Subject: Underwater robot for cleaning ships' hulls

Hello,

We run a hull-cleaning service in several ports, and divers are our bottleneck. We want a tracked underwater robot that swims from the quay to a ship, sets itself against the plating and crawls along it while pressure water strips the fouling. We expect to need about 20 a year.

It must hold on to vertical sides and to the flat bottom, and some of our customers' hulls are aluminium. It should clean a strip at least 450 mm wide in one pass, crawl at 0.3 m/s or more, work in both directions with a clear view ahead either way, and follow the turn of the bilge lengthwise down to a radius of 2 m. Sound paint must stay unmarked.

It works in sea water, down to 100 m. Our van and launch cradle take 1.55 m by 1.0 m, and 0.6 m in height with the lifting point. Mass in air must stay under 200 kg. A crane lifts the robot by a single point, which must bear 3500 N as it comes through the surface. The umbilical can pull astern with 2000 N. We also want to add up to 5 kg of our own sensors now and then without upsetting its trim.

Our console supplies 400 V DC, at most 7 kW, with data on the same pair. Water comes by a separate hose at 150 bar, up to 90 l/min, and the robot needs a G1/2 port for our quick coupling.

We assume you have what any subsea equipment builder has: a general machine and fabrication shop, and outside suppliers for castings, mouldings, composites, sheet work, coatings, electronics and standard marine components.

Regards,
Fleet Services

**Design reasoning**

**1. What the hull asks of the robot**

In the water the robot should weigh almost nothing, so the working loads are the press onto the plating, the jets' recoil and the belts' tension. In air the lift governs, at 3500 N. At 100 m the sea presses with 1.0 MPa. Twenty a year favours bar, plate and turned parts over dies.

**2. Holding on without magnets**

Magnets need no power, but they do nothing on an aluminium hull. Six vertical thrusters of 118 N press the robot on with 6 × 118 = 708 N. The jets push back with about 200 N (73 l/min leaving at 171 m/s), so about 500 N stays on the tracks.

Four corner thrusters, set at 30° to the line of travel, do the swimming. Two together give 2 × 118 × cos 30° = 204 N ahead.

**3. A strip without a gap**

Two jet rotors throw their jets at a radius of 140 mm, inside shrouds of 320 mm. Side by side, the shrouds would put the rotors at least 320 apart and leave 40 mm between the lanes, counted to the middle of the jets; fans 24 mm wide would still miss 40 − 2 × 12 = 16 mm of it. They would also need 640 mm, and the side plates stand 625 apart. I therefore stagger the rotors by 264 mm lengthwise, with their centres 128 either side of the middle. Counted in the same way, the lanes overlap by 24 mm and together sweep 536 mm.

Six 1.3 mm nozzles take about 6 × 1.33 mm² × 171 m/s × 0.9, or a little over 73 l/min. They lean 14°, so their recoil turns the rotors without a motor.

At 0.3 m/s and an estimated 250 rpm successive traces lie up to 24 mm apart. A round jet of 1.3 mm would leave stripes between them, so each nozzle spreads the same flow into a 30° fan along its arm. With the plating about 45 mm away, the fan is 2 × 45 × tan 15° = 24 mm wide.

**4. Riding on curved plate**

Each track has four sprung road rollers with 20 mm of travel. Rigid rollers would carry the robot on a few high spots. The middle springs give 30 to 150 N, and with 63 to 88 N a station they stand 5 to 10 mm in.

Along a bilge of 2 m radius, the plating rises 30.5 mm between the belts' inner edges, which are 696 mm apart. With the rollers fully in that makes 50.5 mm. Shrouds and floats therefore stay 52 mm above the belts' floor; the shrouds' brush skirts reach lower, but bend.

**5. Drives that leave the ends open**

A straight gearmotor on the wheel's axis would reach well over 200 mm inward, into a corner thruster's stream. I turn the motor through bevel gears, which keeps the drive within 98 mm of the side plate. One drive stands front left and the other rear right, to balance the weight.

- **Speed:** 3000 rpm / (45 × 2) = 33 rpm. Sixteen lugs at 42 mm pitch make 0.37 m/s.
- **Torque needed:** half the press at an assumed friction of 0.6 is 212 N, or 23 N m at the 107 mm pitch radius. The drive is rated at 60 N m.
- **Motor:** 60 / 90 = 0.67 N m before losses, against 1.27 N m.
- **Shaft:** the belt's tension and the rated pull load the sprocket with up to 1386 + 560 = 1946 N. Acting 69.5 mm outside the outer bearing, that gives 135 N m, or 88 MPa of bending where the 25 mm stainless shaft passes that bearing.
- **Bearings:** the same load puts 3.6 kN on the outer 6205, and the bevel gear about 1 kN more; its static rating is 7.8 kN.

A face seal rated for 16 bar meets the sea, with a lip seal behind it.

**6. Keeping the belts tight and on**

The bought rubber belt has no steel cleats to mark paint. Its lugs enter 16 drilled pockets in the sprocket, which open inward so that silt falls out. Bolted flange rings keep the belt on its wheels.

The idler hangs on a swing arm inside its own recess. A recoil spring pushes it outward with 42 N/mm × 33 mm = 1386 N, and a jack screw follows the belt's stretch. A fixed idler would leave the belt slack whenever the end rollers move in.

**7. A bolted frame, lifted at one eye**

Two 9.53 mm plates of 6061-T6 carry everything, joined by bars. A welded aluminium frame would lose its temper at the joints and need machining afterwards.

The lift passes from a swivel hoist ring through a stainless post and spine into two top beams. Of the parts made for it, the beams are stressed the most: 875 N × 299.5 mm = 262 N m gives 146 MPa at the holes for the spine's screws, against a yield of about 240.

The umbilical's eye sits in the middle of a 38.1 mm square stern beam. A pull of 2000 N stresses it most at the tether socket's 20 mm hole, 55 mm beside the eye: 1000 N × 257.5 mm gives 59 MPa.

**8. Floating level**

The foam cover and the floats under it carry the weight. Three stainless trim weights of about 0.9 kg each in water hang under the front end beam. They come off as sensors go onto two M8 threads in the same beam, below the cover's slot.

**9. One dry housing and its leads**

A 6061 tube holds the power, control and track-drive electronics; the thrusters have drivers of their own. Its wall is 5.55 mm outside the clamps, and the long-tube formula gives collapse at 2E/(1−ν²) × (t/D)³ = 6 MPa, six times the working pressure.

Four 1750 W converters make 48 V from 400 V. Ten thrusters, two track motors and four lamps are rated at 4.8 + 0.8 + 0.2 = 5.8 kW.

Leads end in keyed plugs on the end caps, and none crosses a turning joint. Coiled spare length lets a tray or motor cap come out with its lead attached. Each end has a camera and two lamps.

**Making**

- **Cover:** subsea foam poured into a low-pressure mould. The sides need 8° of draft, holes 1° and pockets 3°, or 5° where the mould's halves shut on each other.
- **Floats and guards:** routed or sawn foam, and routed HDPE. The guards' inside corners allow for the cutter.
- **Side plates, fork legs, flange rings:** laser cut, with holes drilled or countersunk where they need it.
- **Beams, spine, lugs:** sawn from stock bar, drilled, and tapped where needed.
- **Wheels, shafts, caps, housing:** turned. Gear cases and guide blocks are milled.
- **Shrouds:** spun, with a generous corner radius.
- **Finish:** hard anodising on most aluminium, passivating on stainless.
- **Bought:** belts, thrusters, gearmotors, gears, bearings, seals, swivels, cameras, lamps, converters, connectors and the hoist ring. The bevel pinion's long hub must be ground to drawing.

**Assembly and service**

1. Bolt end beams, top beams, rail and stern beam between the plates; add the lifting eye.
2. Fit guide blocks, idler arms, manifold, anodes and trim weights.
3. Fit the filled drives, then raise the wired housing from below.
4. Fit cleaning heads, roller stations, thrusters, cameras and lamps.
5. Add lower floats, wheels, belts and guards; tighten the jack screws.
6. Fit the cover with four M10 screws and trim in a tank.

For service the cover comes off, the leads are unplugged, the top beams' screws come out from above, and the housing lifts out by the eye.

**Check against the brief**

- **Size:** met, 1386 × 876 × 520 mm, or 1426 long with both idlers fully out, within 1550 × 1000 × 600.
- **Mass under 200 kg:** design mass 150 kg, though a group-by-group estimate gives about 171. To be weighed, and the foam matched to it: the trim weights can't cover 21 kg.
- **Swimming to the ship:** 204 N ahead; speed to be tested.
- **Speed:** met, 0.37 m/s against 0.3.
- **Strip in one pass:** the jets sweep 536 mm, but the cleaning is to be tested. On flat plating the fans just cover the 24 mm between traces at 0.3 m/s; a spread jet bites less, so their stripping at 150 bar has to be tested. Along a bilge of 2 m the plating comes within about 18 mm of the nozzles and the fans are only 10 mm wide, so stripes remain there unless it crawls at about 0.12 m/s. That misses 0.3 m/s, and calls for more, smaller nozzles on each rotor; fans wide enough for it would strike the skirts on flat plating.
- **Bilge of 2 m, lengthwise:** met at the working press, with about 11 mm left. At full roller travel just over 1 mm remains, so thick fouling can touch; longer road stops must keep more room. Crossing it head-on, the plating falls 32 mm from middle to end rollers, so the end ones can lift off; whether the others hold it must be worked out.
- **Holding on, any hull metal:** rated thrust leaves about 500 N on the tracks. On a vertical side that resists at least 500 × 0.348 = 174 N m of tipping, but the floats' righting moment isn't worked out yet. To be tested in a current.
- **View both ways:** a camera at each end looks 30° down; to be tested, astern past the umbilical.
- **Paint:** to be tested, also on a bilge, with the jets 18 mm away.
- **100 m:** housing met by calculation; the assembly is to be pressure tested. The backing lip seal's 10 bar limit is just below the sea's 10.06, so it needs a higher rating; the depth ratings of thrusters, cameras, lamps and connectors are to be had from their makers.
- **Lift:** met. The frame bears 3500 N by calculation, which asks for a hoist ring rated for at least 3500 / 9.81 = 357 kg in any direction. The bought one is rated at 400 kg, or 3924 N; a 250 kg ring would bear the peak only by its proof test.
- **Umbilical pull:** met by calculation, 59 MPa against about 240, with an eye rated for 340 kg.
- **Sensors:** 5 kg can be mounted; beyond the weights' 2.7 kg in water they need foam of their own. Trim to be tested.
- **Supply:** met at rated loads, 5.8 kW before converter losses, 6.1 of 7 kW with them and the 12 V supply, and 73 of 90 l/min, with a G1/2 port. A power line modem puts the data on the same pair; we need your console's protocol to match it.
- **Twenty a year:** met by the choice of processes; the cover's mould is the main tooling.

Some weak spots stay open. Reverse thrust is poor, so the robot leaves the hull slowly. The guards close the sides, so the corner thrusters only run ahead. Whether both suit your work is a question to you. The cover has no hard shell and will dent; it needs a tough coat. The 304 springs can pit in sea water and need rinsing and inspection; before release they must change to a more resistant wire, with their stresses recalculated.

design.py (build123d, millimetres) builds the pieces and their assembly, and ends with product, the parts list, where each made piece names the folder of its shop programs. Its other words: bodies: what moves as one, the first standing still; joins: how the copies of a body hold; joints: a tree, each at 0 in the pose drawn; stops: copies that meet at the end of a range; couples: gears, screws, belts and cables; springs: their two ends; cables: drawn only; order: each copy with the way it comes from, and how far; show: about six seconds of the product at work; yearly: how many are made in a year; spec: the ratings, loads, sizes and flows of such a product; drives: what moves each axis; tools: tool points with their payload; balances: it walks, flies, swims or balances. Part 1 of 5:

FILE: design.py
"""Tracked hull cleaning ROV. x forward, y to the left, z away from the hull."""

import math
from collections import defaultdict
from functools import cache
from typing import NamedTuple

from build123d import *


EDGE_BREAK = 0.4  # the chamfer on cut edges of the side plates, wheels and drives

# ---------------------------------------------------------------- tracks
WHEEL_X, WHEEL_Z, TRACK_Y = 575, 205, 381
DRUM_D, DRUM_W, RECESS_D = 210, 70, 178
WEB_Z, WEB_T, HUB_D, HUB_TOP = 20, 8, 50, 31
WEB_HOLES, WEB_HOLE_D, WEB_CIRCLE = 8, 22, 128
RING_D, RING_T, RING_SCREWS, RING_CIRCLE = 236, 4.76, 4, 194
GROOVE_W, GROOVE_DEPTH = 22, 12  # for the belt's lugs
POCKETS, POCKET_D = 16, 22  # drilled through the sprocket's rim, so that silt falls out
BELT_W, BELT_T, RIB_H, RIB_FOOT, RIB_TOP = 66, 8, 5, 12, 8
LUGS, LUG_PITCH, LUG_H, LUG_FOOT, LUG_TOP = 72, 42, 10, 20, 15  # round lugs, whose flanks of 14 degrees don't ride out
END_WASHER_D, END_WASHER_T = 34, 4.76
IDLER_D, IDLER_BORE, IDLER_BUSH_T, BUSH_PLAY = 25, 28, 1.5, 0.25
SWING_DROP, SWING_W, SWING_WEB, SWING_HUB = 58, 38.1, 16, 63.5  # the idler hangs on an arm that lies in its recess
PIVOT_FLANGE_D, PIVOT_FLANGE_T, PIVOT_CIRCLE, PIVOT_SCREWS = 50, 7, 36, 6
TENSION_TRAVEL, TENSION_BACK = 20, 5  # outward it takes up 38 of belt: 14 that the end road rollers let go, and 24 of stretch; inward it allows for a short belt
TENSION_T, TENSION_GAP, TENSION_NECK, NECK_PLAY = 38.1, 1, 26, 2
TENSION_LUG_L, TENSION_LUG_H, TENSION_LUG_X, TENSION_LUG_PITCH = 25.4, 44.45, 405, 26
RECOIL_NOSE_D, RECOIL_FLANGE_T, RECOIL_SOCKET_D, RECOIL_SOCKET_L = 22, 6, 10.5, 20

# ---------------------------------------------------------------- roller stations
ROLLER_D, ROLLER_FLANGE_D, ROLLER_W, ROLLER_BOSS_D, ROLLER_BORE = 80, 90, 80, 24, 14
ROAD_X, ROAD_Z = (-378, -126, 126, 378), ROLLER_D / 2 + BELT_T + RIB_H
RETURN_X, RETURN_Z = (-180, 180), 350
ROAD_TRAVEL, RETURN_TRAVEL = 20, 15
FORK_W, LEG_T, LEG_END, LEG_CORNER = 104, 4.76, 31, 13
ROAD_LEG_W, ROAD_REACH, ROAD_TONGUE = 42, 81, 36
TONGUE_W, RETURN_REACH, RETURN_TONGUE = 28, 120, 50
RETURN_LEG_HOLES, RETURN_LEG_HOLE_D = (35, 67), 7
BRIDGE_L, BRIDGE_W, BRIDGE_T, SLOT_PLAY = 114, 38, 6.35, 0.24
AXLE_D, AXLE_L, BUSH_FLANGE_T = 12, FORK_W - 2 * LEG_T, 1
ROLLER_L = AXLE_L - 2 * BUSH_FLANGE_T - 1
GUIDE_D, GUIDE_PITCH, GUIDE_THREAD, ROAD_GUIDE_L, RETURN_GUIDE_L = 12, 44, 16, 150, 120  # ISO 7379 shoulder screws
GUIDE_SEAT_D, GUIDE_SEAT_DEPTH = 16, 1  # both seats are cut and tapped in one set-up after welding
FLOATING_BORE, FLOATING_SEAT = 12.7, 15.081  # the outer screw guides; the inner one floats in 1/2 x 19/32 inch bushes and keeps the fork from turning
BLOCK_W, BLOCK_ARM, BLOCK_WEB, BLOCK_FRONT, BLOCK_CORNER, BLOCK_GAP, SPRING_WAY = 31.75, 16, 10, 33, 10, 2, 24
STOP_D, INNER_TONGUE = 15, BRIDGE_T - 1.5


class Station(NamedTuple):
    """sense: the way along z in which its roller gives."""
    z: float
    sense: int
    reach: float
    travel: float
    guide: float

    @property
    def seat(self):
        return self.reach + BRIDGE_T

    @property
    def block_start(self):
        return self.seat + self.travel + BLOCK_GAP

    @property
    def block_h(self):
        return self.guide - GUIDE_SEAT_DEPTH - BUSH_FLANGE_T - self.travel - BLOCK_GAP

    @property
    def room(self):
        return self.guide - GUIDE_SEAT_DEPTH - BUSH_FLANGE_T - BLOCK_ARM


ROAD, RETURN = Station(ROAD_Z, 1, ROAD_REACH, ROAD_TRAVEL, ROAD_GUIDE_L), Station(RETURN_Z, -1, RETURN_REACH, RETURN_TRAVEL, RETURN_GUIDE_L)


class Coil(NamedTuple):
    wire: float
    outer: float
    coils: int
    free: float
    fitted: float


ROAD_SPRING = Coil(3, 22, 17, 137, ROAD.room)  # 30 to 150 N
END_SPRING = Coil(3.5, 23, 25, 175, ROAD.room)  # 305 to 445 N, of which the rising belt takes 0.38 of its tension
RETURN_SPRING = Coil(3, 22, 17, 124, RETURN.room)  # 135 to 225 N, against 0.2 of the belt's tension
RECOIL_SPRING = Coil(6, 36, 10, 123, 90)  # 1385 N, and 1085 N on deck: 725 to 570 N in the belt, which is more than the drive's rated pull of 560 N

# ---------------------------------------------------------------- frame
INSIDE_Y, PLATE_T = 312.5, 9.53
OUTSIDE_Y = INSIDE_Y + PLATE_T
PLATE_TOP, PLATE_BOTTOM, EAR_FOOT, EAR, NOSE = 340, 36, 528, (553, 364), (668, 243)
SLOPE = 22  # of the plates' lower edges, the lower floats and the drives
CHIN = 90  # from the wheel axis to that edge
JET_WINDOW, MIDDLE_WINDOW = (282, 206, 134, 112), (0, 200, 150, 130)  # x, z, length, height
BEAM_W, BEAM_T, BEAM_SCREW_PITCH = 50.8, 15.875, 30
DECK_Z = 332
BEAM_Z = DECK_Z - BEAM_T / 2
END_BEAM_X, TOP_BEAM_X, TOOL_BEAM_X, TOOL_Z = 456, 96, 132, 100
CLEARANCE = 52  # under shrouds, nozzles and floats: they clear a bilge of radius 1500 with the road rollers 10 in
PAYLOAD_PITCH = 24  # two M8 threads under the cover's slot
RAIL_D, RAIL_X, RAIL_Z = 25.4, 590, 302
SPINE_L, SPINE_SCREW_Y = 2 * TOP_BEAM_X + BEAM_W, 13
POST_D, POST_STEM_D, POST_TOP, POST_HEAD_H, STUD_D = 40, 28, 436, 32, 16
HOIST_H, HOIST_STUD, HOIST_BUSH_D, HOIST_FLANGE_T, HOIST_PIN_D, HOIST_PLAY = 26, 20, 24, 4, 9, 0.1  # a swivel hoist ring: its hoop turns and tilts into the line of pull
HOOP_WIRE, HOOP_TOP, HOOP_TILT = 11, 520, 60
HOOP_R, HOOP_PIVOT = (POST_D + HOOP_WIRE) / 2 + HOIST_PLAY, POST_TOP + HOIST_H / 2

# ---------------------------------------------------------------- guards
GUARD_T, SPACER_L = 10, 95
GUARD_TOP, GUARD_BOTTOM, GUARD_TIP_TOP, GUARD_TIP_BOTTOM, GUARD_KNEES = 380, 31, (499, 323), (511, 82), (205, 388)
GUARD_WHEEL_R, ROAD_NOTCH_R, ROAD_NOTCH_Z, ROAD_SLOT_W, ROAD_SLOT_TOP = 130, 52, 68, 48, 213
RETURN_NOTCH_R, RETURN_NOTCH_Z, RETURN_SLOT_W, RETURN_SLOT_BOTTOM = 48, 337, 41, 143
VENT_L, VENT_W, VENT_ANGLE, VENT_X, VENT_Z, VENT_STEP_X, VENT_STEP_Z = 64, 17, 45, 276, 260, 57, 66.5
WINDOW_X, WINDOW_BOTTOM, WINDOW_TOP, WINDOW_STEP = 75, 170, 300, (16, 237)
TIE_HOLES_X, TIE_HOLES_Z, TIE_HOLE_D = (-55, -20, 20, 55), 311, 4.5
GUARD_SCREW_Z = 62  # the lowest spacers cross the belt well above its lugs, with the road rollers on their stops
GUARD_SCREWS = [(e * x, z) for x, z in ((35, GUARD_SCREW_Z), (262, GUARD_SCREW_Z), (462, 92), (332, 295), (102, 298)) for e in (1, -1)]
CUTTER_R = 3.5  # inside corners of routed sheet

# ---------------------------------------------------------------- cover and floats
# The cover is closed-cell subsea polyurethane, rated for 150 m; the floats are cross-linked PVC foam, rated for 190 m, under a sealing coat
COVER_DENSITY, FLOAT_DENSITY = 240, 200  # kg/m3
PIN_DRAFT, POCKET_DRAFT = 1, 3  # of the cover's holes and pockets, whose sizes hold at its underside
COVER_L, COVER_W, COVER_CORNER, COVER_DRAFT, COVER_EDGE, CROWN_Z = 1180, 668, 85, 8, 13, 445
CROWN_R, CAMBER_R, CHANNEL_R, CHANNEL_BANK, CHANNEL_FLARE = 1700, 20000, 2500, (100, 168), 1 / 60
REAR_STEP, REAR_STEP_X, FRONT_RISE, FRONT_RISE_X = 13, (135, 200), 5, (120, 520)
SECTION_STEP_X, SECTION_STEP_Y = 30, 20
THRUSTER_X, THRUSTER_Y = (-264, 0, 264), 225.8
OPENING_LIP, LINER_D, LINER_WALL, LINER_H, LINER_MITRE = 5, 125, 3, 92, 7
WELL_D, COVER_SCREW_Y, SLEEVE_D, SLEEVE_BORE, SLEEVE_FLANGE_D, SLEEVE_FLANGE_T = 64, 278, 20, 11, 36, 4
COVER_RECESS_D, COVER_RECESS_Z = 40, 413
SLOT_X, SLOT_L, SLOT_W = 448, 68, 14
NOTCH_R, NOTCH_X, NOTCH_Z, NOTCH_L, NOTCH_FILLET = 17, 542, 348, 60, 14
REBATE_W, SPINE_POCKET, SPINE_POCKET_R = 13, (SPINE_L + 8, BEAM_W + 6, BEAM_T + 2), 7
FORK_RELIEF_W, FORK_RELIEF_Y, FORK_RELIEF_H, FORK_RELIEF_R = 42, 320, 53, 12  # in the cover's edge, behind each return roller
SHUT_OFF_DRAFT = 5  # of these reliefs, on whose cores the mould's cavity shuts
FLOAT_BASE, FLOAT_NOSE, FLOAT_TAIL, HUMP_W = 82, 30, -235, 380  # along and below the drive's axis
HUMP_LIP, HUMP_KNEE, HUMP_KNEE_R, HUMP_TAIL_H = 9, (-34, 77), 70, 100
HEEL_L, HEEL_H = 30, 12  # cut level at the belly's clearance
WING_T, WING_END, FLOAT_W, FLOAT_BEAM = 17, -72, 622, -100
INSERT_D, INSERT_L, INSERT_Y = 25, 30, 120
BELLY_X, BELLY_Y, BELLY_NOTCH, BELLY_GAP, BELLY_SCREW_Y = (-96, 220), 288, (118, 165), 8, (90, 240)  # from the middle of the tool beam
BELLY_T = round(TOOL_Z + BEAM_T - CLEARANCE)
DECK_FLOAT_X, DECK_FLOAT_Y, DECK_FLOAT_T, TROUGH_R = (124, 190, 345, 400), (296, 154, 105), 80, 88
CENTRE_FLOAT_L, CENTRE_FLOAT_Y = 136, 32  # between the top beams, beside the spine; they pass the hoist ring's hoop as the cover goes on
SIDE_FLOAT, SIDE_FLOAT_Y = (66, 130, 120), 225  # under each wing of the deck floats, between the thrusters' streams

# ---------------------------------------------------------------- thrusters
DUCT_BORE, DUCT_D, DUCT_L, PAD_H, PAD_W, PAD_PITCH, PAD_SPACER_W, PAD_SPACER_T = 118, 136, 70, 74, 36, 24, 38.1, 12.7
POD_D, POD_LEAD, THRUSTER_Z, CORNER_Y, CORNER_ANGLE = 50, (-38, -52), 294, 155, 30  # the corner jets pass camera and lamps, and meet outside the robot
BLADES, BLADE_PITCH = 3, 105

# ---------------------------------------------------------------- drives: z along the output shaft, the motor toward -x
DRIVE_Y = 262
MODULE, GEAR_TEETH, PINION_TEETH, TOOTH_FACE, GEARBOX_RATIO = 2.5, 36, 18, 15, 45
CASE_R, CASE_FACE, CASE_BACK, CASE_TOP, CASE_BORE, CASE_FLOOR = 62, 68, -47, 42.5, 96, -26
CASE_CIRCLE, CASE_MOUNTS, CASE_LOCKS, PINION_WAY, PINION_WAY_L, OIL_PLUG_X = 110, (30, 150, 210, 330), (90, 270), 62, 32, 40
# The gear case takes 0.27 l of gear oil, four fifths of its room; the air above lets the oil expand
CASE_BOSS_D, CASE_RECESS_D, CASE_RECESS_Z = 62, 104, -38  # the ring in the case's back
CASE_CORNER = 1  # at both sides of the motor's face
BEARING_BORE, BEARING_D, BEARING_W, BEARING_RELIEF, OUTER_BEARING, END_PLAY = 25, 52, 15, 44, 42, 0.2  # ISO 15 size 6205
BEARING_SEAT_D, JOURNAL_D = BEARING_D + 0.02, BEARING_BORE + 0.01  # H7 for the standing rings, k5 for the turning ones
NOSE_D, NOSE_BORE, NOSE_END, COVER_SPIGOT = 64, 46, 98, 10
SEAL_TRACK_D, SEAL_D, FACE_SEAL_W, SEAL_HEAD_D, SEAL_HEAD_L = 24, 40, 8, 38, 22
SEAL_SEAT, LIP_SEAL_D, LIP_SEAL_W, LIP_BACKING_D, LIP_BACKING_T = 60, 32, 7, 27, 2  # each seal has a shoulder of its own against the sea's push
FACE_SEAL_SEAT = SEAL_SEAT + LIP_SEAL_W + 1
COLLAR_D, GEAR_SEAT, WHEEL_SEAT_D, THRUST_WASHER = 31, 16, 20, (21, 37, 3)
WHEEL_SEAT = FACE_SEAL_SEAT + FACE_SEAL_W + SEAL_HEAD_L
SPROCKET_HUB = WHEEL_SEAT + THRUST_WASHER[2] + DRIVE_Y - TRACK_Y
SHAFT_END = TRACK_Y - DRIVE_Y + HUB_TOP - 0.5
GEAR_KEY, WHEEL_KEY = (8, 7, 25, 29, 4), (6, 6, 45, 124, 3.5)  # DIN 6885: width, height, length, middle, depth
FLANGE_T, FLANGE_W, FLANGE_SPIGOT_D, FLANGE_SPIGOT_L, FLANGE_BOLTS = 12, 84, 72, 8, (92, 50)
NEEDLE_BORE, NEEDLE_D, NEEDLE_W, NEEDLE_Z, NEEDLE_NOSE_D = 30, 37, 12, (-18, 2), 43  # two HK 3012 in R6 seats carry the pinion
GEARMOTOR_D, GEARBOX_PILOT, GEARBOX_CIRCLE, GEARBOX_FACE, GEARBOX_L, MOTOR_L, ENCODER_L = 60, 40, 52, 22, 65, 85, 15
TUBE_D, TUBE_BORE, TUBE_L, TUBE_MOUTH, TUBE_THREAD, FINE_PITCH, PLUG_L = 82.55, 69.85, 216, 75, 72, 1.5, 20
MOTOR_CAP_D, MOTOR_CAP_T, MOTOR_CAP_MOUTH, MOTOR_CAP_LAND, MOTOR_CAP_GROOVE, MOTOR_CAP_FLOOR, MOTOR_CAP_SPIGOT = 87, 5, 73.5, 10, 15, 14, 22
MOTOR_CAP_WELL_D, MOTOR_CAP_WELL = 32, 3  # the connector's nut lies deep in the cap, which leaves its lead 30 to turn before the encoder
CORD, CORD_GROOVE_W, CORD_GROOVE_DEPTH, SPIGOT_PLAY = 2.5, 3.3, 2, 0.1  # ISO 3601 radial seals

# ---------------------------------------------------------------- pressure housing
HOUSING_Z, HOUSING_D, HOUSING_BORE, HOUSING_L, SEAL_BORE = 218, 165.1, 152.4, 560, 155
HOUSING_END_D = 163.5  # both ends are turned down, so that the collars hold the thicker middle between them
CAP_D, CAP_T, CAP_SPIGOT, CAP_WEB, CAP_HOLLOW, CAP_SCREWS, CAP_SCREW_IN = 172, 10, 32, 25, 136, 4, 7
CAP_JACK_CIRCLE = 162  # two M5 screws in the rim push the cap off the tube's end
MOUTH_D, MOUTH_L = 156.5, 10  # lets the O-rings pass the screw holes untouched
CAP_CORD, CAP_GROOVE_W, CAP_GROOVE_D, CAP_GROOVES = 3.53, 4.5, 149.3, (16, 25)
PORT_THREAD, SUPPLY_THREAD, PLUG_REACH, PLUG_TAIL = 12, 16, 50, 33  # bulkhead connectors of pitch 1.5; the 400 V inlet has a thread and a shell of its own
POWER_SHELL, SIGNAL_SHELL, SUPPLY_SHELL = 19, 15, 25
UPPER_PORTS = [(-48, 28), (-24, 48), (0, 30), (24, 48), (48, 28)]
LOWER_PORTS = [(y, -z) for y, z in UPPER_PORTS]
DEPTH_PORT, TETHER_PORT, CAMERA_PORT, LAMP_PORT, MOTOR_PORT = LOWER_PORTS  # at the front the first two take the spare connector and the vent
CAP_FACE = HOUSING_L / 2 + CAP_T
# Each cap carries its own tray, bolted to its bare floor on heat paste: 130 W leave by each, and the tray stands 40 K above the sea at full power
TRAY_L, TRAY_W, TRAY_T, TRAY_EAR, TRAY_NECK, TRAY_SCREW_Y, BOSS_D, BOSS_H = 236, 110, 19, (10, 66.5), (17, 53), 61, 7, 6
TRAY_RING_D, TRAY_RING_BORE, TRAY_RING_T, TRAY_RING_SCREW_Y = 150, 132, 6, 20  # leads the tray into the tube
BOARD_T, POWER_BOARD, POWER_BOARD_X, CONTROL_BOARD, CONTROL_BOARD_X = 1.6, (120, 112), -78, (100, 90), -189  # from the cap's floor
BOARD_HOLE_IN, BOARD_HOLE_D = 5, 3.2
OUTLET_X, OUTLET_Y, INLET_X, INLET_Y, BUS_PLUG = 25, (-42, -28, -14, 0, 14, 28, 42), -35, 20, (-52, -38)  # on the power board
CONTROL_PLUGS = {"supply": (-42, 30), "modem": (-42, -28), "coil": (-42, 15), "depth": (-42, 0), "leak": (-42, -14),
                 "rear bus": (42, -28), "driver": (42, 0), "front bus": (42, 28), "front leak": (42, 14)}
UNITS = {"Converter": ((111, 36, 10), 92, [(-32, 0, 90), (-72, 0, 90)]), "Track driver": ((56, 40, 24), 46, [(-116, 26, 90)]),
         "Link socket": ((40, 24, 40), 32, [(-208, 0, 90)]), "Contactor": ((52, 40, 40), 44, [(-166, 20, 90)]),
         "Auxiliary converter": ((56, 24, 13), 46, [(-196, -40, 0)]),
         "Tether modem": ((56, 24, 13), 46, [(-124, -40, 0)])}  # under a tray: size, screw pitch, places (x, y, turn)
UNIT_FOOT, REAR_UNITS = 3, ("Contactor", "Auxiliary converter", "Tether modem")
CAP_EARTHS, LEAK_RING = [(-24, -26), (24, -26)], (138, 150, 2)  # M4 earth screws; the leak probe is wetted in any attitude
CLAMP_T, CLAMP_D, CLAMP_SLIT, CLAMP_EAR_Y, CLAMP_EAR_H, CLAMP_BOLT_Y, CLAMP_FOOT_Y, CLAMP_SCREW_Y = 20, 190, 7, 125, 39, 103, 56, 44
CLAMP_H = DECK_Z - BEAM_T - HOUSING_Z

# ---------------------------------------------------------------- cleaning heads
HEAD_Y, SHROUD_D, SHROUD_T, SHROUD_CORNER, SHROUD_BOLTS = 128, 320, 1.9, 20, (30, 120)
SHROUD_H, SKIRT_H = TOOL_Z - CLEARANCE, CLEARANCE - 2
SWIVEL_D, SWIVEL_H, SWIVEL_CIRCLE, SWIVEL_INLET, SPINDLE_WAY = 50, 78, 38, 62, 22
JET_HUB_D, JET_HUB_H, JET_HUB_TOP, JET_ARM_DROP, JET_SOCKET_R = 44, 29, 90, 16.5, 14
SPINDLE_HEXAGON, HUB_HEXAGON, HUB_HEXAGON_H = 17, 22, 7  # a short spanner holds the spindle between hub and shroud, and a socket turns the hub from below
ARMS, ARM_D, ARM_WALL, ARM_LEAN = 3, 12.7, 2.1, -14  # the jets turn both hubs the way that tightens their threads
JET_R, NOZZLE_HEAD_W, NOZZLE_HEAD_Z, NOZZLE_SOCKET = 140, 22.225, (-12, 11.5), 4  # the two lanes overlap by 24, counted to the middle of the jets' fans
NOZZLE_BORE = 1.3  # six of them take 73 l/min at 150 bar, and turn each rotor with 3.5 N m: about 250 rpm in water
NOZZLE_SLOT_W, NOZZLE_SLOT_DEPTH = 2, 0.6  # across the tip: the jet fans out by 30 degrees along the arm, and stays inside the skirt
G12, G38 = (20.955, 1.814, 19), (16.662, 1.337, 15)  # ISO 228: major diameter, pitch, tap drill
G12_SEAL, G38_SEAL = (21.5, 28.6, 2.5), (17.3, 23.8, 2)  # ISO 1179 bonded seals, on every port of the 150 bar line
# The umbilical's grip is shackled to an eye amid the stern, 380 from either track. Tether and hose end beside it, free of pull, in plugs of 45 with bend restrictors
ANCHOR_X, ANCHOR_Z, ANCHOR_W, ANCHOR_PITCH, TETHER_Y, WATER_Y = 572, 312, 38.1, 20, 55, 160
MANIFOLD_L, MANIFOLD_T, MANIFOLD_STUB, MANIFOLD_WAY, MANIFOLD_AXES = 123, 37.5, 25, 11, (22, 21)  # the last: from the way to the inlet's and the outlets' face
MANIFOLD_OUTLETS, MANIFOLD_BOLTS, MANIFOLD_BOLT_IN = (72, 40), (-17, 56), 8  # outboard of the inlet
TRIM_L, TRIM_W, TRIM_T, TRIM_Y, TRIM_PITCH = 70, 50.8, 38.1, 262, 28  # 0.9 kg each in water
# With all three weights the robot floats level, and about 1 kg light in the sea. Added sensors take the place of as many as they weigh.
TRIM = {(1, -1): 2, (1, 1): 1}  # end and side: weights

# ---------------------------------------------------------------- cameras, lamps, anodes
BRACKET_T, BRACKET_W, BRACKET_BACK, BRACKET_KNEE, BRACKET_REACH, BRACKET_SCREW_Y, LOOK_DOWN = 4.76, 66, 22, 49, 78, 22, 30
CAMERA_D, CAMERA_FROM, CAMERA_TO, CAMERA_DROP, CAMERA_SCREWS = 46, 25, 118, 27, (42, 66)
LAMP_D, LAMP_L, LAMP_AT, LAMP_SCREWS, LAMP_Y = 36, 62, (10, 0, -38), (-12, 12), 48
ANODE, ANODE_Z, ANODE_PITCH = (100, 36, 20), 92, 70
LEAD_D, TETHER_D, HOSE_D, CLIP_T, CLIP_W, SADDLE_W = 7, 10, 14, 2, 12, 24  # outer leads, hoses and their clips
CLIP_REACH = {LEAD_D: 12, TETHER_D: 18, HOSE_D: 16}  # from a clip's screw to its loop
LEAD_LANE, STRAP_Y, TETHER_CLIP_Y = 130, -125, -90
PLATE_CLIPS, BEAM_CLIPS_Y = [(410, 153, 1), (410, 125, -1), (345, 125, -1)], (-35, 60)  # for the hoses: x, z and the side of the screw

PITCH = {3: 0.5, 4: 0.7, 5: 0.8, 6: 1, 8: 1.25, 10: 1.5, 12: 1.75, 16: 2}
CLEAR = {3: 3.4, 4: 4.5, 5: 5.5, 6: 6.6, 8: 9, 10: 11, 16: 16.5}
SINK = {5: 11.2, 6: 13.44, 8: 17.92}  # ISO 10642 heads
UP, DOWN = (0, 0, 1), (0, 0, -1)
BASE, HANG = (Align.CENTER, Align.CENTER, Align.MIN), (Align.CENTER, Align.CENTER, Align.MAX)


# ================================================================ drafting aids
def sin(degrees):
    return math.sin(math.radians(degrees))


def cos(degrees):
    return math.cos(math.radians(degrees))


def ring_of(diameter, angles):
    return [(diameter / 2 * cos(a), diameter / 2 * sin(a)) for a in angles]


def spread(count, first=0):
    return [first + 360 * k / count for k in range(count)]


def grid(width, height):
    return [(a * width / 2, b * height / 2) for a, b in ((1, 1), (-1, 1), (-1, -1), (1, -1))]


def outline(corners, plane=Plane.XY):
    """A face through corners (x, y) or (x, y, radius)."""
    face = Face(Wire.make_polygon([c[:2] for c in corners]))
    for corner in (c for c in corners if len(c) > 2):
        face = face.fillet_2d(corner[2], [face.vertices().sort_by_distance(corner[:2])[0]])
    return plane * (face if face.normal_at().Z > 0 else -face)


def section(corners):
    """Half a section (radius, z), to be revolved about z."""
    return outline(corners, Plane.XZ)


def rims(part, diameters, heights):
    """The part's round edges of these diameters that lie at these heights."""
    return [edge for edge in part.edges().filter_by(GeomType.CIRCLE)
            if any(abs(2 * edge.radius - d) < 0.001 for d in diameters) and any(abs(edge.arc_center.Z - z) < 0.001 for z in heights)]


class Bore(NamedTuple):
    """A drilled hole; depth is that of its full diameter."""
    at: tuple
    along: tuple
    d: float
    depth: float
    tap: float = 0
    tap_depth: float = 0
    pitch: float = 0
    countersink: float = 0
    ream: float = 0


def clearance(at, along, size, depth, sunk=False):
    return Bore(at, along, CLEAR[size], depth + 1, countersink=SINK[size] if sunk else 0)


def tapped(at, along, size, depth, pitch=0, core=0):
    pitch = pitch or PITCH[size]
    return Bore(at, along, core or round(size - pitch + 0.001, 1), depth + 3 * pitch, size, depth, pitch)


def tapped_through(at, along, size, thickness, pitch=0):
    return tapped(at, along, size, thickness + 2 * (pitch or PITCH[size]), pitch)


def drill(holes):
    """Cuts the holes out of the part that is being built."""
    cutters = []
    for h in holes:
        r, mouth = (h.ream or h.d) / 2, (h.tap or h.ream or h.d) / 2
        top = [(h.countersink / 2, 0), (mouth, h.countersink / 2 - mouth)] if h.countersink else [(mouth, 0)]
        thread = [(mouth, h.tap_depth), (r, h.tap_depth)] if h.tap else []
        half = section([(0, 0), *top, *thread, (r, h.depth), (0, h.depth + 0.6 * r)])
        cutters.append(Plane(h.at, z_dir=h.along) * Solid.revolve(half, 360, Axis.Z))
    add(cutters, mode=Mode.SUBTRACT)


def female(holes):
    """The threads of a piece's tapped holes."""
    return [{"male": False, "d": h.tap, "pitch": h.pitch, "from": h.at, "to": tuple(Vector(h.at) + Vector(h.along) * h.tap_depth)} for h in holes if h.tap]


def thread(male, d, pitch, z0, z1):
    return {"male": male, "d": d, "pitch": pitch, "from": (0, 0, z0), "to": (0, 0, z1)}


def on_slope(along, above):
    """x and z of a place given along the slope and above it, from the front wheel's centre."""
    return WHEEL_X + along * cos(SLOPE) - above * sin(SLOPE), WHEEL_Z + along * sin(SLOPE) + above * cos(SLOPE)


def cord_groove(diameter, z):
    """The corners of an O-ring groove that begins at z on a spigot for that bore."""
    land, root = (diameter - SPIGOT_PLAY) / 2, diameter / 2 - CORD_GROOVE_DEPTH
    return [(land, z), (root, z), (root, z + CORD_GROOVE_W), (land, z + CORD_GROOVE_W)]


# ================================================================ cover and floats
def ease(value, start, end):
    t = min(max((value - start) / (end - start), 0), 1)
    return t * t * (3 - 2 * t)


def cover_height(x, y):
    """The crown, with raised shoulders, and between them a channel that falls away to both ends."""
    across = y * y / (2 * CROWN_R)
    shoulders = (2 * y / COVER_W) ** 2 * (REAR_STEP * ease(-x, *REAR_STEP_X) + FRONT_RISE * ease(x, *FRONT_RISE_X))
    crown = CROWN_Z - across - x * x / (2 * CAMBER_R) + shoulders
    channel = CROWN_Z - x * x / (2 * CHANNEL_R) - across * (1 - ease(abs(x), 0, SLOT_X))
    return channel + (crown - channel) * ease(abs(y) - x * CHANNEL_FLARE, *CHANNEL_BANK)


@cache
def cover_top():
    """The loft through the cover's cross sections, larger than the cover all round."""
    stations, points = math.ceil(COVER_L / 2 / SECTION_STEP_X), math.ceil(COVER_W / 2 / SECTION_STEP_Y)
    across, under, sections = [k * SECTION_STEP_Y for k in range(-points, points + 1)], DECK_Z - 10, []
    for x in (k * SECTION_STEP_X for k in range(-stations, stations + 1)):
        top = Edge.make_spline([Vector(x, y, cover_height(x, y)) for y in across], parameters=list(range(len(across))))
        sides = Wire.make_polygon([top @ 1, (x, across[-1], under), (x, across[0], under), top @ 0], close=False)
        sections.append(Wire([top, *sides.edges()]))
    return Solid.make_loft(sections)


@cache
def cover_skin():
    with BuildPart() as skin:
        with BuildSketch(Plane.XY.offset(DECK_Z)):
            RectangleRounded(COVER_L, COVER_W, COVER_CORNER)
        extrude(amount=CROWN_Z - DECK_Z + 12)
        draft(skin.faces().filter_by(lambda f: abs(f.normal_at().Z) < 0.1), Plane.XY.offset(DECK_Z), COVER_DRAFT)
        add(cover_top(), mode=Mode.INTERSECT)
        fillet(skin.faces().filter_by(GeomType.BSPLINE)[0].edges(), COVER_EDGE)
    return skin.part


OPENINGS = [(x, s * THRUSTER_Y) for s in (-1, 1) for x in THRUSTER_X]
COVER_SCREWS = grid(2 * END_BEAM_X, 2 * COVER_SCREW_Y)
REBATE_Y, OPENING_D = INSIDE_Y + PLATE_T / 2, LINER_D + 0.2


@cache
def cover_pockets():
    """In the underside: notches for the ears of the side plates, rebates for their edges, and room for the spine and the return rollers' forks."""
    underside = Plane.XY.offset(DECK_Z)
    with BuildPart() as pockets:
        with BuildSketch(underside):
            with Locations(grid(2 * NOTCH_X + NOTCH_L, 2 * REBATE_Y)):
                SlotCenterToCenter(NOTCH_L, 2 * NOTCH_R)
        extrude(amount=NOTCH_Z + NOTCH_R - DECK_Z, taper=POCKET_DRAFT)
        fillet(pockets.edges().group_by(Axis.Z)[-1], NOTCH_FILLET)
        with BuildSketch(underside):
            with GridLocations(0, 2 * REBATE_Y, 1, 2):
                Rectangle(COVER_L, REBATE_W)
        extrude(amount=PLATE_TOP - DECK_Z + 1, taper=POCKET_DRAFT)
        with BuildSketch(underside):
            RectangleRounded(*SPINE_POCKET[:2], SPINE_POCKET_R)
        extrude(amount=SPINE_POCKET[2], taper=POCKET_DRAFT)
        with BuildSketch(underside):
            with Locations(grid(2 * RETURN_X[1], 2 * FORK_RELIEF_Y + FORK_RELIEF_W)):
                RectangleRounded(FORK_RELIEF_W, FORK_RELIEF_W, FORK_RELIEF_R)
        extrude(amount=FORK_RELIEF_H, taper=SHUT_OFF_DRAFT)
    return pockets.part


def core_pin(diameter):
    """Cuts a hole that widens toward the crown."""
    height = CROWN_Z - DECK_Z + 5
    Cone(diameter / 2, diameter / 2 + height * sin(PIN_DRAFT) / cos(PIN_DRAFT), height, align=BASE, mode=Mode.SUBTRACT)


@cache
def make_cover():
    with BuildPart() as cover:
        add(cover_skin())
        with Locations([(x, y, DECK_Z) for x, y in OPENINGS]):
            core_pin(OPENING_D)
        fillet([edge for lip in cover.faces().filter_by(GeomType.BSPLINE).sort_by(SortBy.AREA)[-1].inner_wires() for edge in lip.edges()], OPENING_LIP)
        for diameter, z, places in ((WELL_D, DECK_Z, [(0, 0)]), (SLEEVE_D + 0.2, DECK_Z, COVER_SCREWS), (COVER_RECESS_D, COVER_RECESS_Z, COVER_SCREWS)):
            with Locations([(x, y, z) for x, y in places]):
                core_pin(diameter)
        with BuildSketch(Plane.XY.offset(DECK_Z)):
            with Locations((SLOT_X, 0)):
                SlotOverall(SLOT_L, SLOT_W)
        extrude(amount=CROWN_Z - DECK_Z, taper=-PIN_DRAFT, mode=Mode.SUBTRACT)
        add(cover_pockets(), mode=Mode.SUBTRACT)
    return cover.part


@cache
def make_liner():
    with BuildPart() as liner:
        with BuildSketch():
            Circle(LINER_D / 2)
            Circle(LINER_D / 2 - LINER_WALL, mode=Mode.SUBTRACT)
        extrude(amount=2 * LINER_H)
        split(bisect_by=Plane((0, 0, LINER_H), z_dir=(sin(LINER_MITRE), 0, cos(LINER_MITRE))), keep=Keep.BOTTOM)
    return liner.part


SLEEVE_H = COVER_RECESS_Z - DECK_Z + SLEEVE_FLANGE_T


@cache
def make_cover_sleeve():
    r, flange, under = SLEEVE_D / 2, SLEEVE_FLANGE_D / 2, SLEEVE_H - SLEEVE_FLANGE_T
    with BuildPart() as sleeve:
        revolve(section([(SLEEVE_BORE / 2, 0), (r - 1, 0), (r, 1), (r, under), (flange, under), (flange, SLEEVE_H), (SLEEVE_BORE / 2, SLEEVE_H)]), Axis.Z)
    return sleeve.part


HUMP = [(FLOAT_TAIL, HEEL_H), (FLOAT_TAIL + HEEL_L, 0), (FLOAT_NOSE, 0), (FLOAT_NOSE, HUMP_LIP), (*HUMP_KNEE, HUMP_KNEE_R), (FLOAT_TAIL, HUMP_TAIL_H)]


def float_plan():
    half = [(FLOAT_NOSE, FLOAT_W / 2), (WING_END, FLOAT_W / 2), (WING_END, HUMP_W / 2, 10), (FLOAT_TAIL, HUMP_W / 2)]
    return outline(half + [(c[0], -c[1], *c[2:]) for c in reversed(half)])


@cache
def make_lower_float():
    with BuildPart() as lower:
        extrude(outline(HUMP, Plane.XZ), FLOAT_W / 2, both=True)
        extrude(float_plan(), HUMP_TAIL_H, mode=Mode.INTERSECT)
        with Locations([(0, s * (HUMP_W + FLOAT_W) / 2, WING_T) for s in (1, -1)]):
            Box(FLOAT_W, FLOAT_W, HUMP_TAIL_H, align=BASE, mode=Mode.SUBTRACT)
        with Locations((FLOAT_BEAM, 0)):
            Box(BEAM_W + 1, FLOAT_W, BEAM_T, align=BASE, mode=Mode.SUBTRACT)
        with Locations((FLOAT_BEAM, INSERT_Y, BEAM_T), (FLOAT_BEAM, -INSERT_Y, BEAM_T)):
            Cylinder(INSERT_D / 2 + 0.1, INSERT_L, align=BASE, mode=Mode.SUBTRACT)
    return lower.part


def belly_plan():
    """Fills the floor round a cleaning head; the notches are for the track motor and for the reversed streams of the thrusters above."""
    (x0, x1), (x, y), r = BELLY_X, BELLY_NOTCH, SHROUD_D / 2 + BELLY_GAP
    facet = r * sin(22.5) / cos(22.5)
    return outline([(x0, r - HEAD_Y, 15), (facet, r - HEAD_Y, 120), (r, facet - HEAD_Y, 120), (r, -y, 15),
                    (x1, -y, 15), (x1, y, 15), (x, y, 15), (x, BELLY_Y, 15), (x0, BELLY_Y, 15)])


@cache
def make_belly_float():
    with BuildPart() as belly:
        extrude(Pos(0, 0, BEAM_T) * belly_plan(), -BELLY_T)
        Box(BEAM_W + 1, 2 * INSIDE_Y, BEAM_T, align=BASE, mode=Mode.SUBTRACT)
        with Locations([(0, y) for y in BELLY_SCREW_Y]):
            Cylinder(INSERT_D / 2 + 0.1, INSERT_L, align=HANG, mode=Mode.SUBTRACT)
    return belly.part


def deck_plan():
    """Under the cover, between the ducts and out of the corner thrusters' stream."""
    (x0, x1, x2, x3), (y0, y1, y2) = DECK_FLOAT_X, DECK_FLOAT_Y
    half = [(x0, y0, 15), (x1, y0, 15), (x1, y1, 60), (x2, y1, 40), (x3, y2, 15)]
    return outline(half + [(x, -y, r) for x, y, r in reversed(half)])


def centre_plan():
    half = [(CENTRE_FLOAT_L / 2, CENTRE_FLOAT_Y, 10), (CENTRE_FLOAT_L / 2, DECK_FLOAT_Y[1], 10)]
    return outline(half + [(-x, y, r) for x, y, r in reversed(half)])


def hanging_float(plan):
    """Bonded under the cover, with a trough for the pressure housing."""
    with BuildPart() as block:
        extrude(plan, -DECK_FLOAT_T)
        with Locations((0, 0, HOUSING_Z - DECK_Z)):
            Cylinder(TROUGH_R, COVER_L, rotation=(0, 90, 0), mode=Mode.SUBTRACT)
    return block.part


@cache
def make_deck_float():
    return hanging_float(deck_plan())


@cache
def make_centre_float():
    return hanging_float(centre_plan())


@cache
def make_side_float():
    with BuildPart() as block:
        Box(*SIDE_FLOAT, align=HANG)
    return block.part


INSERT_GROOVES, INSERT_HOLES = (8, 19), [tapped((0, 0, 0), UP, 8, 18)]


@cache
def make_float_insert():
    r = INSERT_D / 2
    keys = [p for z in INSERT_GROOVES for p in ((r, z), (r - 1.5, z), (r - 1.5, z + 3), (r, z + 3))]
    with BuildPart() as insert:
        revolve(section([(0, 0), (r, 0), *keys, (r, INSERT_L - 1), (r - 1, INSERT_L), (0, INSERT_L)]), Axis.Z)
        drill(INSERT_HOLES)
    return insert.part


# ================================================================ frame
def block_screws(x, station):
    """One in each arm of a station's guide block."""
    return [(x, station.z + station.sense * (station.block_start + z)) for z in (BLOCK_ARM / 2, station.block_h - BLOCK_ARM / 2)]


def beam_ends(x, z):
    return [(e * x + k * BEAM_SCREW_PITCH / 2, z) for e in (1, -1) for k in (1, -1)]


END_BEAM_ENDS, TOP_BEAM_ENDS, TOOL_BEAM_ENDS = beam_ends(END_BEAM_X, BEAM_Z), beam_ends(TOP_BEAM_X, BEAM_Z), beam_ends(TOOL_BEAM_X, TOOL_Z + BEAM_T / 2)
FLOAT_BEAM_ENDS = [(e * x, z) for e in (1, -1) for x, z in (on_slope(FLOAT_BEAM + k * BEAM_SCREW_PITCH / 2, BEAM_T / 2 - FLOAT_BASE) for k in (1, -1))]
RAIL_ENDS = [(RAIL_X, RAIL_Z), (-RAIL_X, RAIL_Z)]
STATIONS = [(x, station, k + 1) for station, xs in ((ROAD, ROAD_X), (RETURN, RETURN_X)) for k, x in enumerate(xs)]
BLOCK_SCREWS = [place for x, station, _ in STATIONS for place in block_screws(x, station)]
PAD_SCREWS = [(x + dx, THRUSTER_Z + dz) for x in THRUSTER_X for dx, dz in grid(PAD_PITCH, PAD_PITCH)]
DRIVE_SCREWS = [(-x, z) for x, z in (on_slope(*p) for p in ring_of(CASE_CIRCLE, CASE_MOUNTS))]
PIVOT = (WHEEL_X + TENSION_TRAVEL / 2, WHEEL_Z + SWING_DROP)
PIVOT_PLACES = ring_of(PIVOT_CIRCLE, spread(PIVOT_SCREWS))
LUG_SCREWS = [(TENSION_LUG_X, WHEEL_Z + k * TENSION_LUG_PITCH / 2) for k in (1, -1)]
ANCHOR_SCREWS = [(e * ANCHOR_X + k * ANCHOR_PITCH / 2, ANCHOR_Z) for e in (-1, 1) for k in (1, -1)]
ANODE_SCREWS = [(k * ANODE_PITCH / 2, ANODE_Z) for k in (1, -1)]
PLATE_HOLES = [
    *(clearance((x, z, PLATE_T), DOWN, size, PLATE_T) for size, places in (
        (8, END_BEAM_ENDS + TOP_BEAM_ENDS + TOOL_BEAM_ENDS + FLOAT_BEAM_ENDS + RAIL_ENDS + BLOCK_SCREWS + LUG_SCREWS + ANCHOR_SCREWS), (6, DRIVE_SCREWS), (5, PAD_SCREWS)) for x, z in places),
    Bore((*PIVOT, PLATE_T), DOWN, IDLER_D, PLATE_T + 1),
    *(tapped_through((x, z, PLATE_T), DOWN, 6, PLATE_T) for x, z in GUARD_SCREWS + ANODE_SCREWS),
    *(tapped_through((PIVOT[0] + x, PIVOT[1] + z, PLATE_T), DOWN, 5, PLATE_T) for x, z in PIVOT_PLACES),
    *(tapped_through((x, z + side * CLIP_REACH[HOSE_D], PLATE_T), DOWN, 5, PLATE_T) for x, z, side in PLATE_CLIPS)]


@cache
def side_plate_blank():
    """As it stands on the right, with its drive at the rear; the left plate is the same, turned end for end."""
    x, z = on_slope(0, -CHIN)
    rise = sin(SLOPE) / cos(SLOPE)
    half = [(x - (z - PLATE_BOTTOM) / rise, PLATE_BOTTOM, 60), (NOSE[0], z + (NOSE[0] - x) * rise, 45), (*NOSE, 60), (*EAR, 10), (EAR_FOOT, PLATE_TOP, 10)]
    with BuildSketch() as blank:
        add(outline(half + [(-c[0], *c[1:]) for c in reversed(half)]))
        for x, z, length, height in (JET_WINDOW, (-JET_WINDOW[0], *JET_WINDOW[1:]), MIDDLE_WINDOW):
            with Locations((x, z)):
                RectangleRounded(length, height, 25, mode=Mode.SUBTRACT)
        with Locations((-WHEEL_X, WHEEL_Z)):
            Circle(NOSE_D / 2 + 0.15, mode=Mode.SUBTRACT)
        with Locations((WHEEL_X + (TENSION_TRAVEL - TENSION_BACK) / 2, WHEEL_Z)):
            SlotOverall(TENSION_NECK + TENSION_TRAVEL + TENSION_BACK, TENSION_NECK + 2 * NECK_PLAY, mode=Mode.SUBTRACT)
    return blank.sketch


@cache
def make_side_plate():
    with BuildPart() as plate:
        extrude(side_plate_blank(), PLATE_T)
        chamfer(plate.faces().filter_by(Axis.Z).edges(), EDGE_BREAK)
        drill(PLATE_HOLES)
    return plate.part


BEAM_END_HOLES = [tapped((k * BEAM_SCREW_PITCH / 2, s * INSIDE_Y, 0), (0, -s, 0), 8, 18) for s in (1, -1) for k in (1, -1)]
CORNER_SCREWS = [(x, s * CORNER_Y + y) for s in (1, -1) for x, y in ring_of(PAD_PITCH * math.sqrt(2), spread(4, 45 - s * CORNER_ANGLE))]
LAMP_PLACES = [(x, s * LAMP_Y) for s in (1, -1) for x in LAMP_SCREWS]
SWIVEL_SCREWS = ring_of(SWIVEL_CIRCLE, spread(4, 45))
SHROUD_SCREWS = grid(*SHROUD_BOLTS)

BEAM_HOLES = {
    "End beam": [*(clearance((x, y, BEAM_T / 2), DOWN, 5, BEAM_T, sunk=True) for x, y in CORNER_SCREWS + LAMP_PLACES),
                 *(tapped_through((0, s * y, BEAM_T / 2), DOWN, size, BEAM_T) for s in (1, -1) for y, size in ((COVER_SCREW_Y, 10), (BRACKET_SCREW_Y, 6))),
                 *(tapped_through((x, y, BEAM_T / 2), DOWN, 8, BEAM_T) for x, y in [*grid(TRIM_PITCH, 2 * TRIM_Y), *ring_of(PAYLOAD_PITCH, spread(2))]),
                 tapped_through((0, TETHER_CLIP_Y, BEAM_T / 2), DOWN, 5, BEAM_T)],
    "Top beam": [*(tapped_through((0, s * SPINE_SCREW_Y, BEAM_T / 2), DOWN, 8, BEAM_T) for s in (1, -1)),
                 *(clearance((0, s * CLAMP_SCREW_Y, BEAM_T / 2), DOWN, 6, BEAM_T, sunk=True) for s in (1, -1)),
                 tapped_through((0, STRAP_Y, BEAM_T / 2), DOWN, 5, BEAM_T)],
    "Tool beam": [Bore((0, -HEAD_Y, BEAM_T / 2), DOWN, SPINDLE_WAY, BEAM_T + 1), *(clearance((x, y - HEAD_Y, -BEAM_T / 2), UP, 5, BEAM_T, sunk=True) for x, y in SWIVEL_SCREWS),
                  *(tapped_through((x, y - HEAD_Y, BEAM_T / 2), DOWN, 6, BEAM_T) for x, y in SHROUD_SCREWS),
                  *(clearance((0, y, BEAM_T / 2), DOWN, 8, BEAM_T, sunk=True) for y in BELLY_SCREW_Y),
                  *(tapped_through((CLIP_REACH[HOSE_D], y, BEAM_T / 2), DOWN, 5, BEAM_T) for y in BEAM_CLIPS_Y)],
    "Float beam": [clearance((0, s * INSERT_Y, -BEAM_T / 2), UP, 8, BEAM_T, sunk=True) for s in (1, -1)]}


def beam(name):
    with BuildPart() as bar:
        Box(BEAM_W, 2 * INSIDE_Y, BEAM_T)
        drill(BEAM_END_HOLES + BEAM_HOLES[name])
    return bar.part


@cache
def make_end_beam():
    return beam("End beam")


@cache
def make_top_beam():
    return beam("Top beam")


@cache
def make_tool_beam():
    return beam("Tool beam")


@cache
def make_float_beam():
    return beam("Float beam")


RAIL_HOLES = [tapped((0, s * INSIDE_Y, 0), (0, -s, 0), 8, 18) for s in (1, -1)]


@cache
def make_end_rail():
    with BuildPart() as rail:
        Cylinder(RAIL_D / 2, 2 * INSIDE_Y, rotation=(90, 0, 0))
        drill(RAIL_HOLES)
    return rail.part


SPINE_SCREWS = grid(2 * TOP_BEAM_X, 2 * SPINE_SCREW_Y)
SPINE_HOLES = [Bore((0, 0, BEAM_T / 2), DOWN, STUD_D, BEAM_T + 1), *(clearance((x, y, BEAM_T / 2), DOWN, 8, BEAM_T, sunk=True) for x, y in SPINE_SCREWS)]


@cache
def make_spine():
    with BuildPart() as spine:
        Box(SPINE_L, BEAM_W, BEAM_T)
        drill(SPINE_HOLES)
    return spine.part


POST_H, TENON_L = POST_TOP - DECK_Z - BEAM_T, BEAM_T - 2
POST_HOLES = [tapped((0, 0, POST_H), DOWN, STUD_D, HOIST_STUD + 4)]


@cache
def make_lifting_post():
    neck, stem, head, tenon = POST_H - POST_HEAD_H, POST_STEM_D / 2, POST_D / 2, STUD_D / 2 - 0.05
    with BuildPart() as post:
        revolve(section([(0, -TENON_L), (tenon - 1, -TENON_L), (tenon, 1 - TENON_L), (tenon, 0), (stem, 0), (stem, neck - head + stem), (head, neck),
                         (head, POST_H - 1), (head - 1, POST_H), (0, POST_H)]), Axis.Z)
        drill(POST_HOLES)
    return post.part


# ================================================================ guards
GUARD_HOLES = [*(clearance((x, z, GUARD_T), DOWN, 6, GUARD_T, sunk=True) for x, z in GUARD_SCREWS),
               *(Bore((x, TIE_HOLES_Z, GUARD_T), DOWN, TIE_HOLE_D, GUARD_T + 1) for x in TIE_HOLES_X)]
VENTS = [(VENT_X + k * VENT_STEP_X, VENT_Z) for k in range(3)] + [(VENT_X, VENT_Z - k * VENT_STEP_Z) for k in (1, 2)]


@cache
def guard_blank():
    half = [(GUARD_KNEES[1], GUARD_BOTTOM), GUARD_TIP_BOTTOM, (WHEEL_X, WHEEL_Z), GUARD_TIP_TOP, (GUARD_KNEES[0], GUARD_TOP)]
    step_x, step_z = WINDOW_STEP
    window = [(-WINDOW_X, WINDOW_BOTTOM), (step_x, WINDOW_BOTTOM), (step_x, step_z), (WINDOW_X, step_z), (WINDOW_X, WINDOW_TOP), (-WINDOW_X, WINDOW_TOP)]
    with BuildSketch() as blank:
        add(outline(half + [(-x, z) for x, z in reversed(half)]))
        with Locations((WHEEL_X, WHEEL_Z), (-WHEEL_X, WHEEL_Z)):
            Circle(GUARD_WHEEL_R, mode=Mode.SUBTRACT)
        for xs, radius, z, away, width, end in ((ROAD_X, ROAD_NOTCH_R, ROAD_NOTCH_Z, -1, ROAD_SLOT_W, ROAD_SLOT_TOP),
                                                (RETURN_X, RETURN_NOTCH_R, RETURN_NOTCH_Z, 1, RETURN_SLOT_W, RETURN_SLOT_BOTTOM)):
            with Locations([(x, z + away * radius) for x in xs]):
                SlotCenterToCenter(2 * radius, 2 * radius, rotation=90, mode=Mode.SUBTRACT)
            with Locations([(x, (z + end) / 2) for x in xs]):
                RectangleRounded(width, abs(end - z), CUTTER_R, mode=Mode.SUBTRACT)
        for e in (1, -1):
            with Locations([(e * x, z) for x, z in VENTS]):
                RectangleRounded(VENT_L, VENT_W, 6, rotation=e * VENT_ANGLE, mode=Mode.SUBTRACT)
        add(outline([(*c, CUTTER_R) for c in window]), mode=Mode.SUBTRACT)
    return blank.sketch


@cache
def make_guard():
    with BuildPart() as guard:
        extrude(guard_blank(), GUARD_T)
        drill(GUARD_HOLES)
    return guard.part


# ================================================================ end wheels and belt
RING_PLACES = ring_of(RING_CIRCLE, spread(RING_SCREWS, 45))
WEB_PLACES = ring_of(WEB_CIRCLE, spread(WEB_HOLES))
DRUM_HOLES = [tapped((x, y, s * DRUM_W / 2), (0, 0, -s), 5, 13) for s in (1, -1) for x, y in RING_PLACES]
POCKET_HOLES = [Bore((x, y, 0), (-cos(a), -sin(a), 0), POCKET_D, (DRUM_D - RECESS_D) / 2 + 2) for a, (x, y) in zip(spread(POCKETS), ring_of(DRUM_D, spread(POCKETS)))]
KEYWAY_TOP = WHEEL_SEAT_D / 2 + 2.8


def drum(bore, foot):
    rim, inner, hub, half, web = DRUM_D / 2, RECESS_D / 2, HUB_D / 2, DRUM_W / 2, WEB_Z + WEB_T
    with BuildPart() as wheel:
        revolve(section([(bore / 2, foot + 0.5), (bore / 2 + 0.5, foot), (hub, foot), (hub, WEB_Z), (inner, WEB_Z), (inner, -half), (rim, -half), (rim, half),
                         (inner, half), (inner, web), (hub, web), (hub, HUB_TOP), (bore / 2 + 0.5, HUB_TOP), (bore / 2, HUB_TOP - 0.5)]), Axis.Z)
        with Locations(WEB_PLACES):
            Cylinder(WEB_HOLE_D / 2, DRUM_W, mode=Mode.SUBTRACT)
        chamfer([*rims(wheel, (DRUM_D, RECESS_D), (-half, half)), *rims(wheel, [HUB_D], (foot, HUB_TOP)), *rims(wheel, [WEB_HOLE_D], (WEB_Z, web))], EDGE_BREAK)
        drill(DRUM_HOLES)
    return wheel.part


@cache
def make_sprocket():
    with BuildPart() as wheel:
        add(drum(WHEEL_SEAT_D, SPROCKET_HUB))
        drill(POCKET_HOLES)
        Box(KEYWAY_TOP, WHEEL_KEY[0], DRUM_W, align=(Align.MIN, Align.CENTER, Align.CENTER), mode=Mode.SUBTRACT)
    return wheel.part


@cache
def make_idler():
    root, half = DRUM_D / 2 - GROOVE_DEPTH, GROOVE_W / 2
    with BuildPart() as wheel:
        add(drum(IDLER_BORE, -DRUM_W / 2))
        revolve(section([(root, -half), (DRUM_D, -half), (DRUM_D, half), (root, half)]), Axis.Z, mode=Mode.SUBTRACT)
        chamfer(rims(wheel, [DRUM_D], (-half, half)), EDGE_BREAK)
    return wheel.part


RING_HOLES = [clearance((x, y, RING_T), DOWN, 5, RING_T, sunk=True) for x, y in RING_PLACES]


@cache
def make_flange_ring():
    with BuildPart() as ring:
        with BuildSketch():
            Circle(RING_D / 2)
            Circle(RECESS_D / 2, mode=Mode.SUBTRACT)
        extrude(amount=RING_T)
        drill(RING_HOLES)
    return ring.part


END_WASHER_HOLES = [clearance((0, 0, END_WASHER_T), DOWN, 8, END_WASHER_T)]


@cache
def make_end_washer():
    with BuildPart() as washer:
        Cylinder(END_WASHER_D / 2, END_WASHER_T, align=BASE)
        drill(END_WASHER_HOLES)
    return washer.part


SWING_Y, SWING_R = OUTSIDE_Y + BUSH_PLAY + IDLER_BUSH_T, math.hypot(TENSION_TRAVEL / 2, SWING_DROP)
SWING = 2 * math.degrees(math.atan2(TENSION_TRAVEL / 2, SWING_DROP))
SWING_HOLES = [clearance((SWING_R, 0, SWING_WEB), DOWN, STUD_D, SWING_WEB)]


@cache
def make_idler_arm():
    bore = IDLER_BORE / 2
    with BuildPart() as arm:
        with Locations((SWING_R / 2, 0)):
            Box(SWING_R + SWING_W, SWING_W, SWING_WEB, align=BASE)
        Box(SWING_W, SWING_W, SWING_HUB, align=BASE)
        revolve(section([(0, 0), (bore, 0), (bore, SWING_HUB - 0.5), (bore + 0.5, SWING_HUB), (0, SWING_HUB)]), Axis.Z, mode=Mode.SUBTRACT)
        drill(SWING_HOLES)
    return arm.part


PIVOT_END = SWING_Y + SWING_HUB + IDLER_BUSH_T + BUSH_PLAY - INSIDE_Y
PIVOT_THREAD = tapped((0, 0, PIVOT_END), DOWN, 8, 18)
PIVOT_HOLES = [clearance((x, y, -PIVOT_FLANGE_T), UP, 5, PIVOT_FLANGE_T, sunk=True) for x, y in PIVOT_PLACES]


@cache
def make_idler_pivot():
    flange, journal = PIVOT_FLANGE_D / 2, IDLER_D / 2 - 0.05
    with BuildPart() as pivot:
        revolve(section([(0, -PIVOT_FLANGE_T), (flange, -PIVOT_FLANGE_T), (flange, 0), (journal, 0), (journal, PIVOT_END - 1), (journal - 1, PIVOT_END), (0, PIVOT_END)]), Axis.Z)
        drill([PIVOT_THREAD, *PIVOT_HOLES])
    return pivot.part


IDLER_FOOT = SWING_Y + SWING_WEB
IDLER_SHOULDER = TRACK_Y - DRUM_W / 2 - IDLER_BUSH_T - BUSH_PLAY - IDLER_FOOT
IDLER_END = TRACK_Y + HUB_TOP + IDLER_BUSH_T + BUSH_PLAY - IDLER_FOOT
IDLER_STUD_L, IDLER_THREAD_L, IDLER_HOLES = 90, 32, [tapped((0, 0, IDLER_END), DOWN, 8, 18)]


@cache
def make_idler_axle():
    stud, collar, journal = STUD_D / 2, END_WASHER_D / 2, IDLER_D / 2 - 0.05
    with BuildPart() as axle:
        revolve(section([(0, -IDLER_STUD_L), (stud - 1.5, -IDLER_STUD_L), (stud, 1.5 - IDLER_STUD_L), (stud, 0), (collar, 0),
                         (collar, IDLER_SHOULDER), (journal, IDLER_SHOULDER), (journal, IDLER_END - 1), (journal - 1, IDLER_END), (0, IDLER_END)]), Axis.Z)
        drill(IDLER_HOLES)
    return axle.part


TENSION_BODY, TENSION_BLOCK_L = TENSION_T - 2 * TENSION_GAP, SWING_Y - INSIDE_Y + TENSION_T - TENSION_GAP
TENSION_BLOCK_HOLES = [clearance((0, 0, TENSION_BLOCK_L), DOWN, STUD_D, TENSION_BLOCK_L)]
TENSION_LUG_HOLES = [tapped_through((TENSION_LUG_L / 2, 0, 0), (-1, 0, 0), 10, TENSION_LUG_L),
                     *(tapped((0, k * TENSION_LUG_PITCH / 2, -TENSION_T / 2), UP, 8, 18) for k in (1, -1))]


@cache
def make_tension_block():
    """The recoil spring presses on its side; its neck reaches through the side plate to the idler's arm."""
    with BuildPart() as block:
        Box(TENSION_T, TENSION_T, TENSION_BODY, align=BASE)
        Cylinder(TENSION_NECK / 2, TENSION_BLOCK_L, align=BASE)
        drill(TENSION_BLOCK_HOLES)
    return block.part


@cache
def make_tension_lug():
    with BuildPart() as lug:
        Box(TENSION_LUG_L, TENSION_LUG_H, TENSION_T)
        drill(TENSION_LUG_HOLES)
    return lug.part


@cache
def make_recoil_seat():
    """Sits on the jack screw's tip; its nose guides the spring and stops the idler against the drive's pull."""
    socket, nose, flange, tip = RECOIL_SOCKET_D / 2, RECOIL_NOSE_D / 2, RECOIL_SPRING.outer / 2, RECOIL_SPRING.fitted
    floor = RECOIL_SOCKET_L - RECOIL_FLANGE_T
    with BuildPart() as seat:
        revolve(section([(0, floor), (socket, floor), (socket, -RECOIL_FLANGE_T), (flange, -RECOIL_FLANGE_T), (flange, 0), (nose, 0), (nose, tip - 2), (nose - 2, tip), (0, tip)]), Axis.Z)
    return seat.part
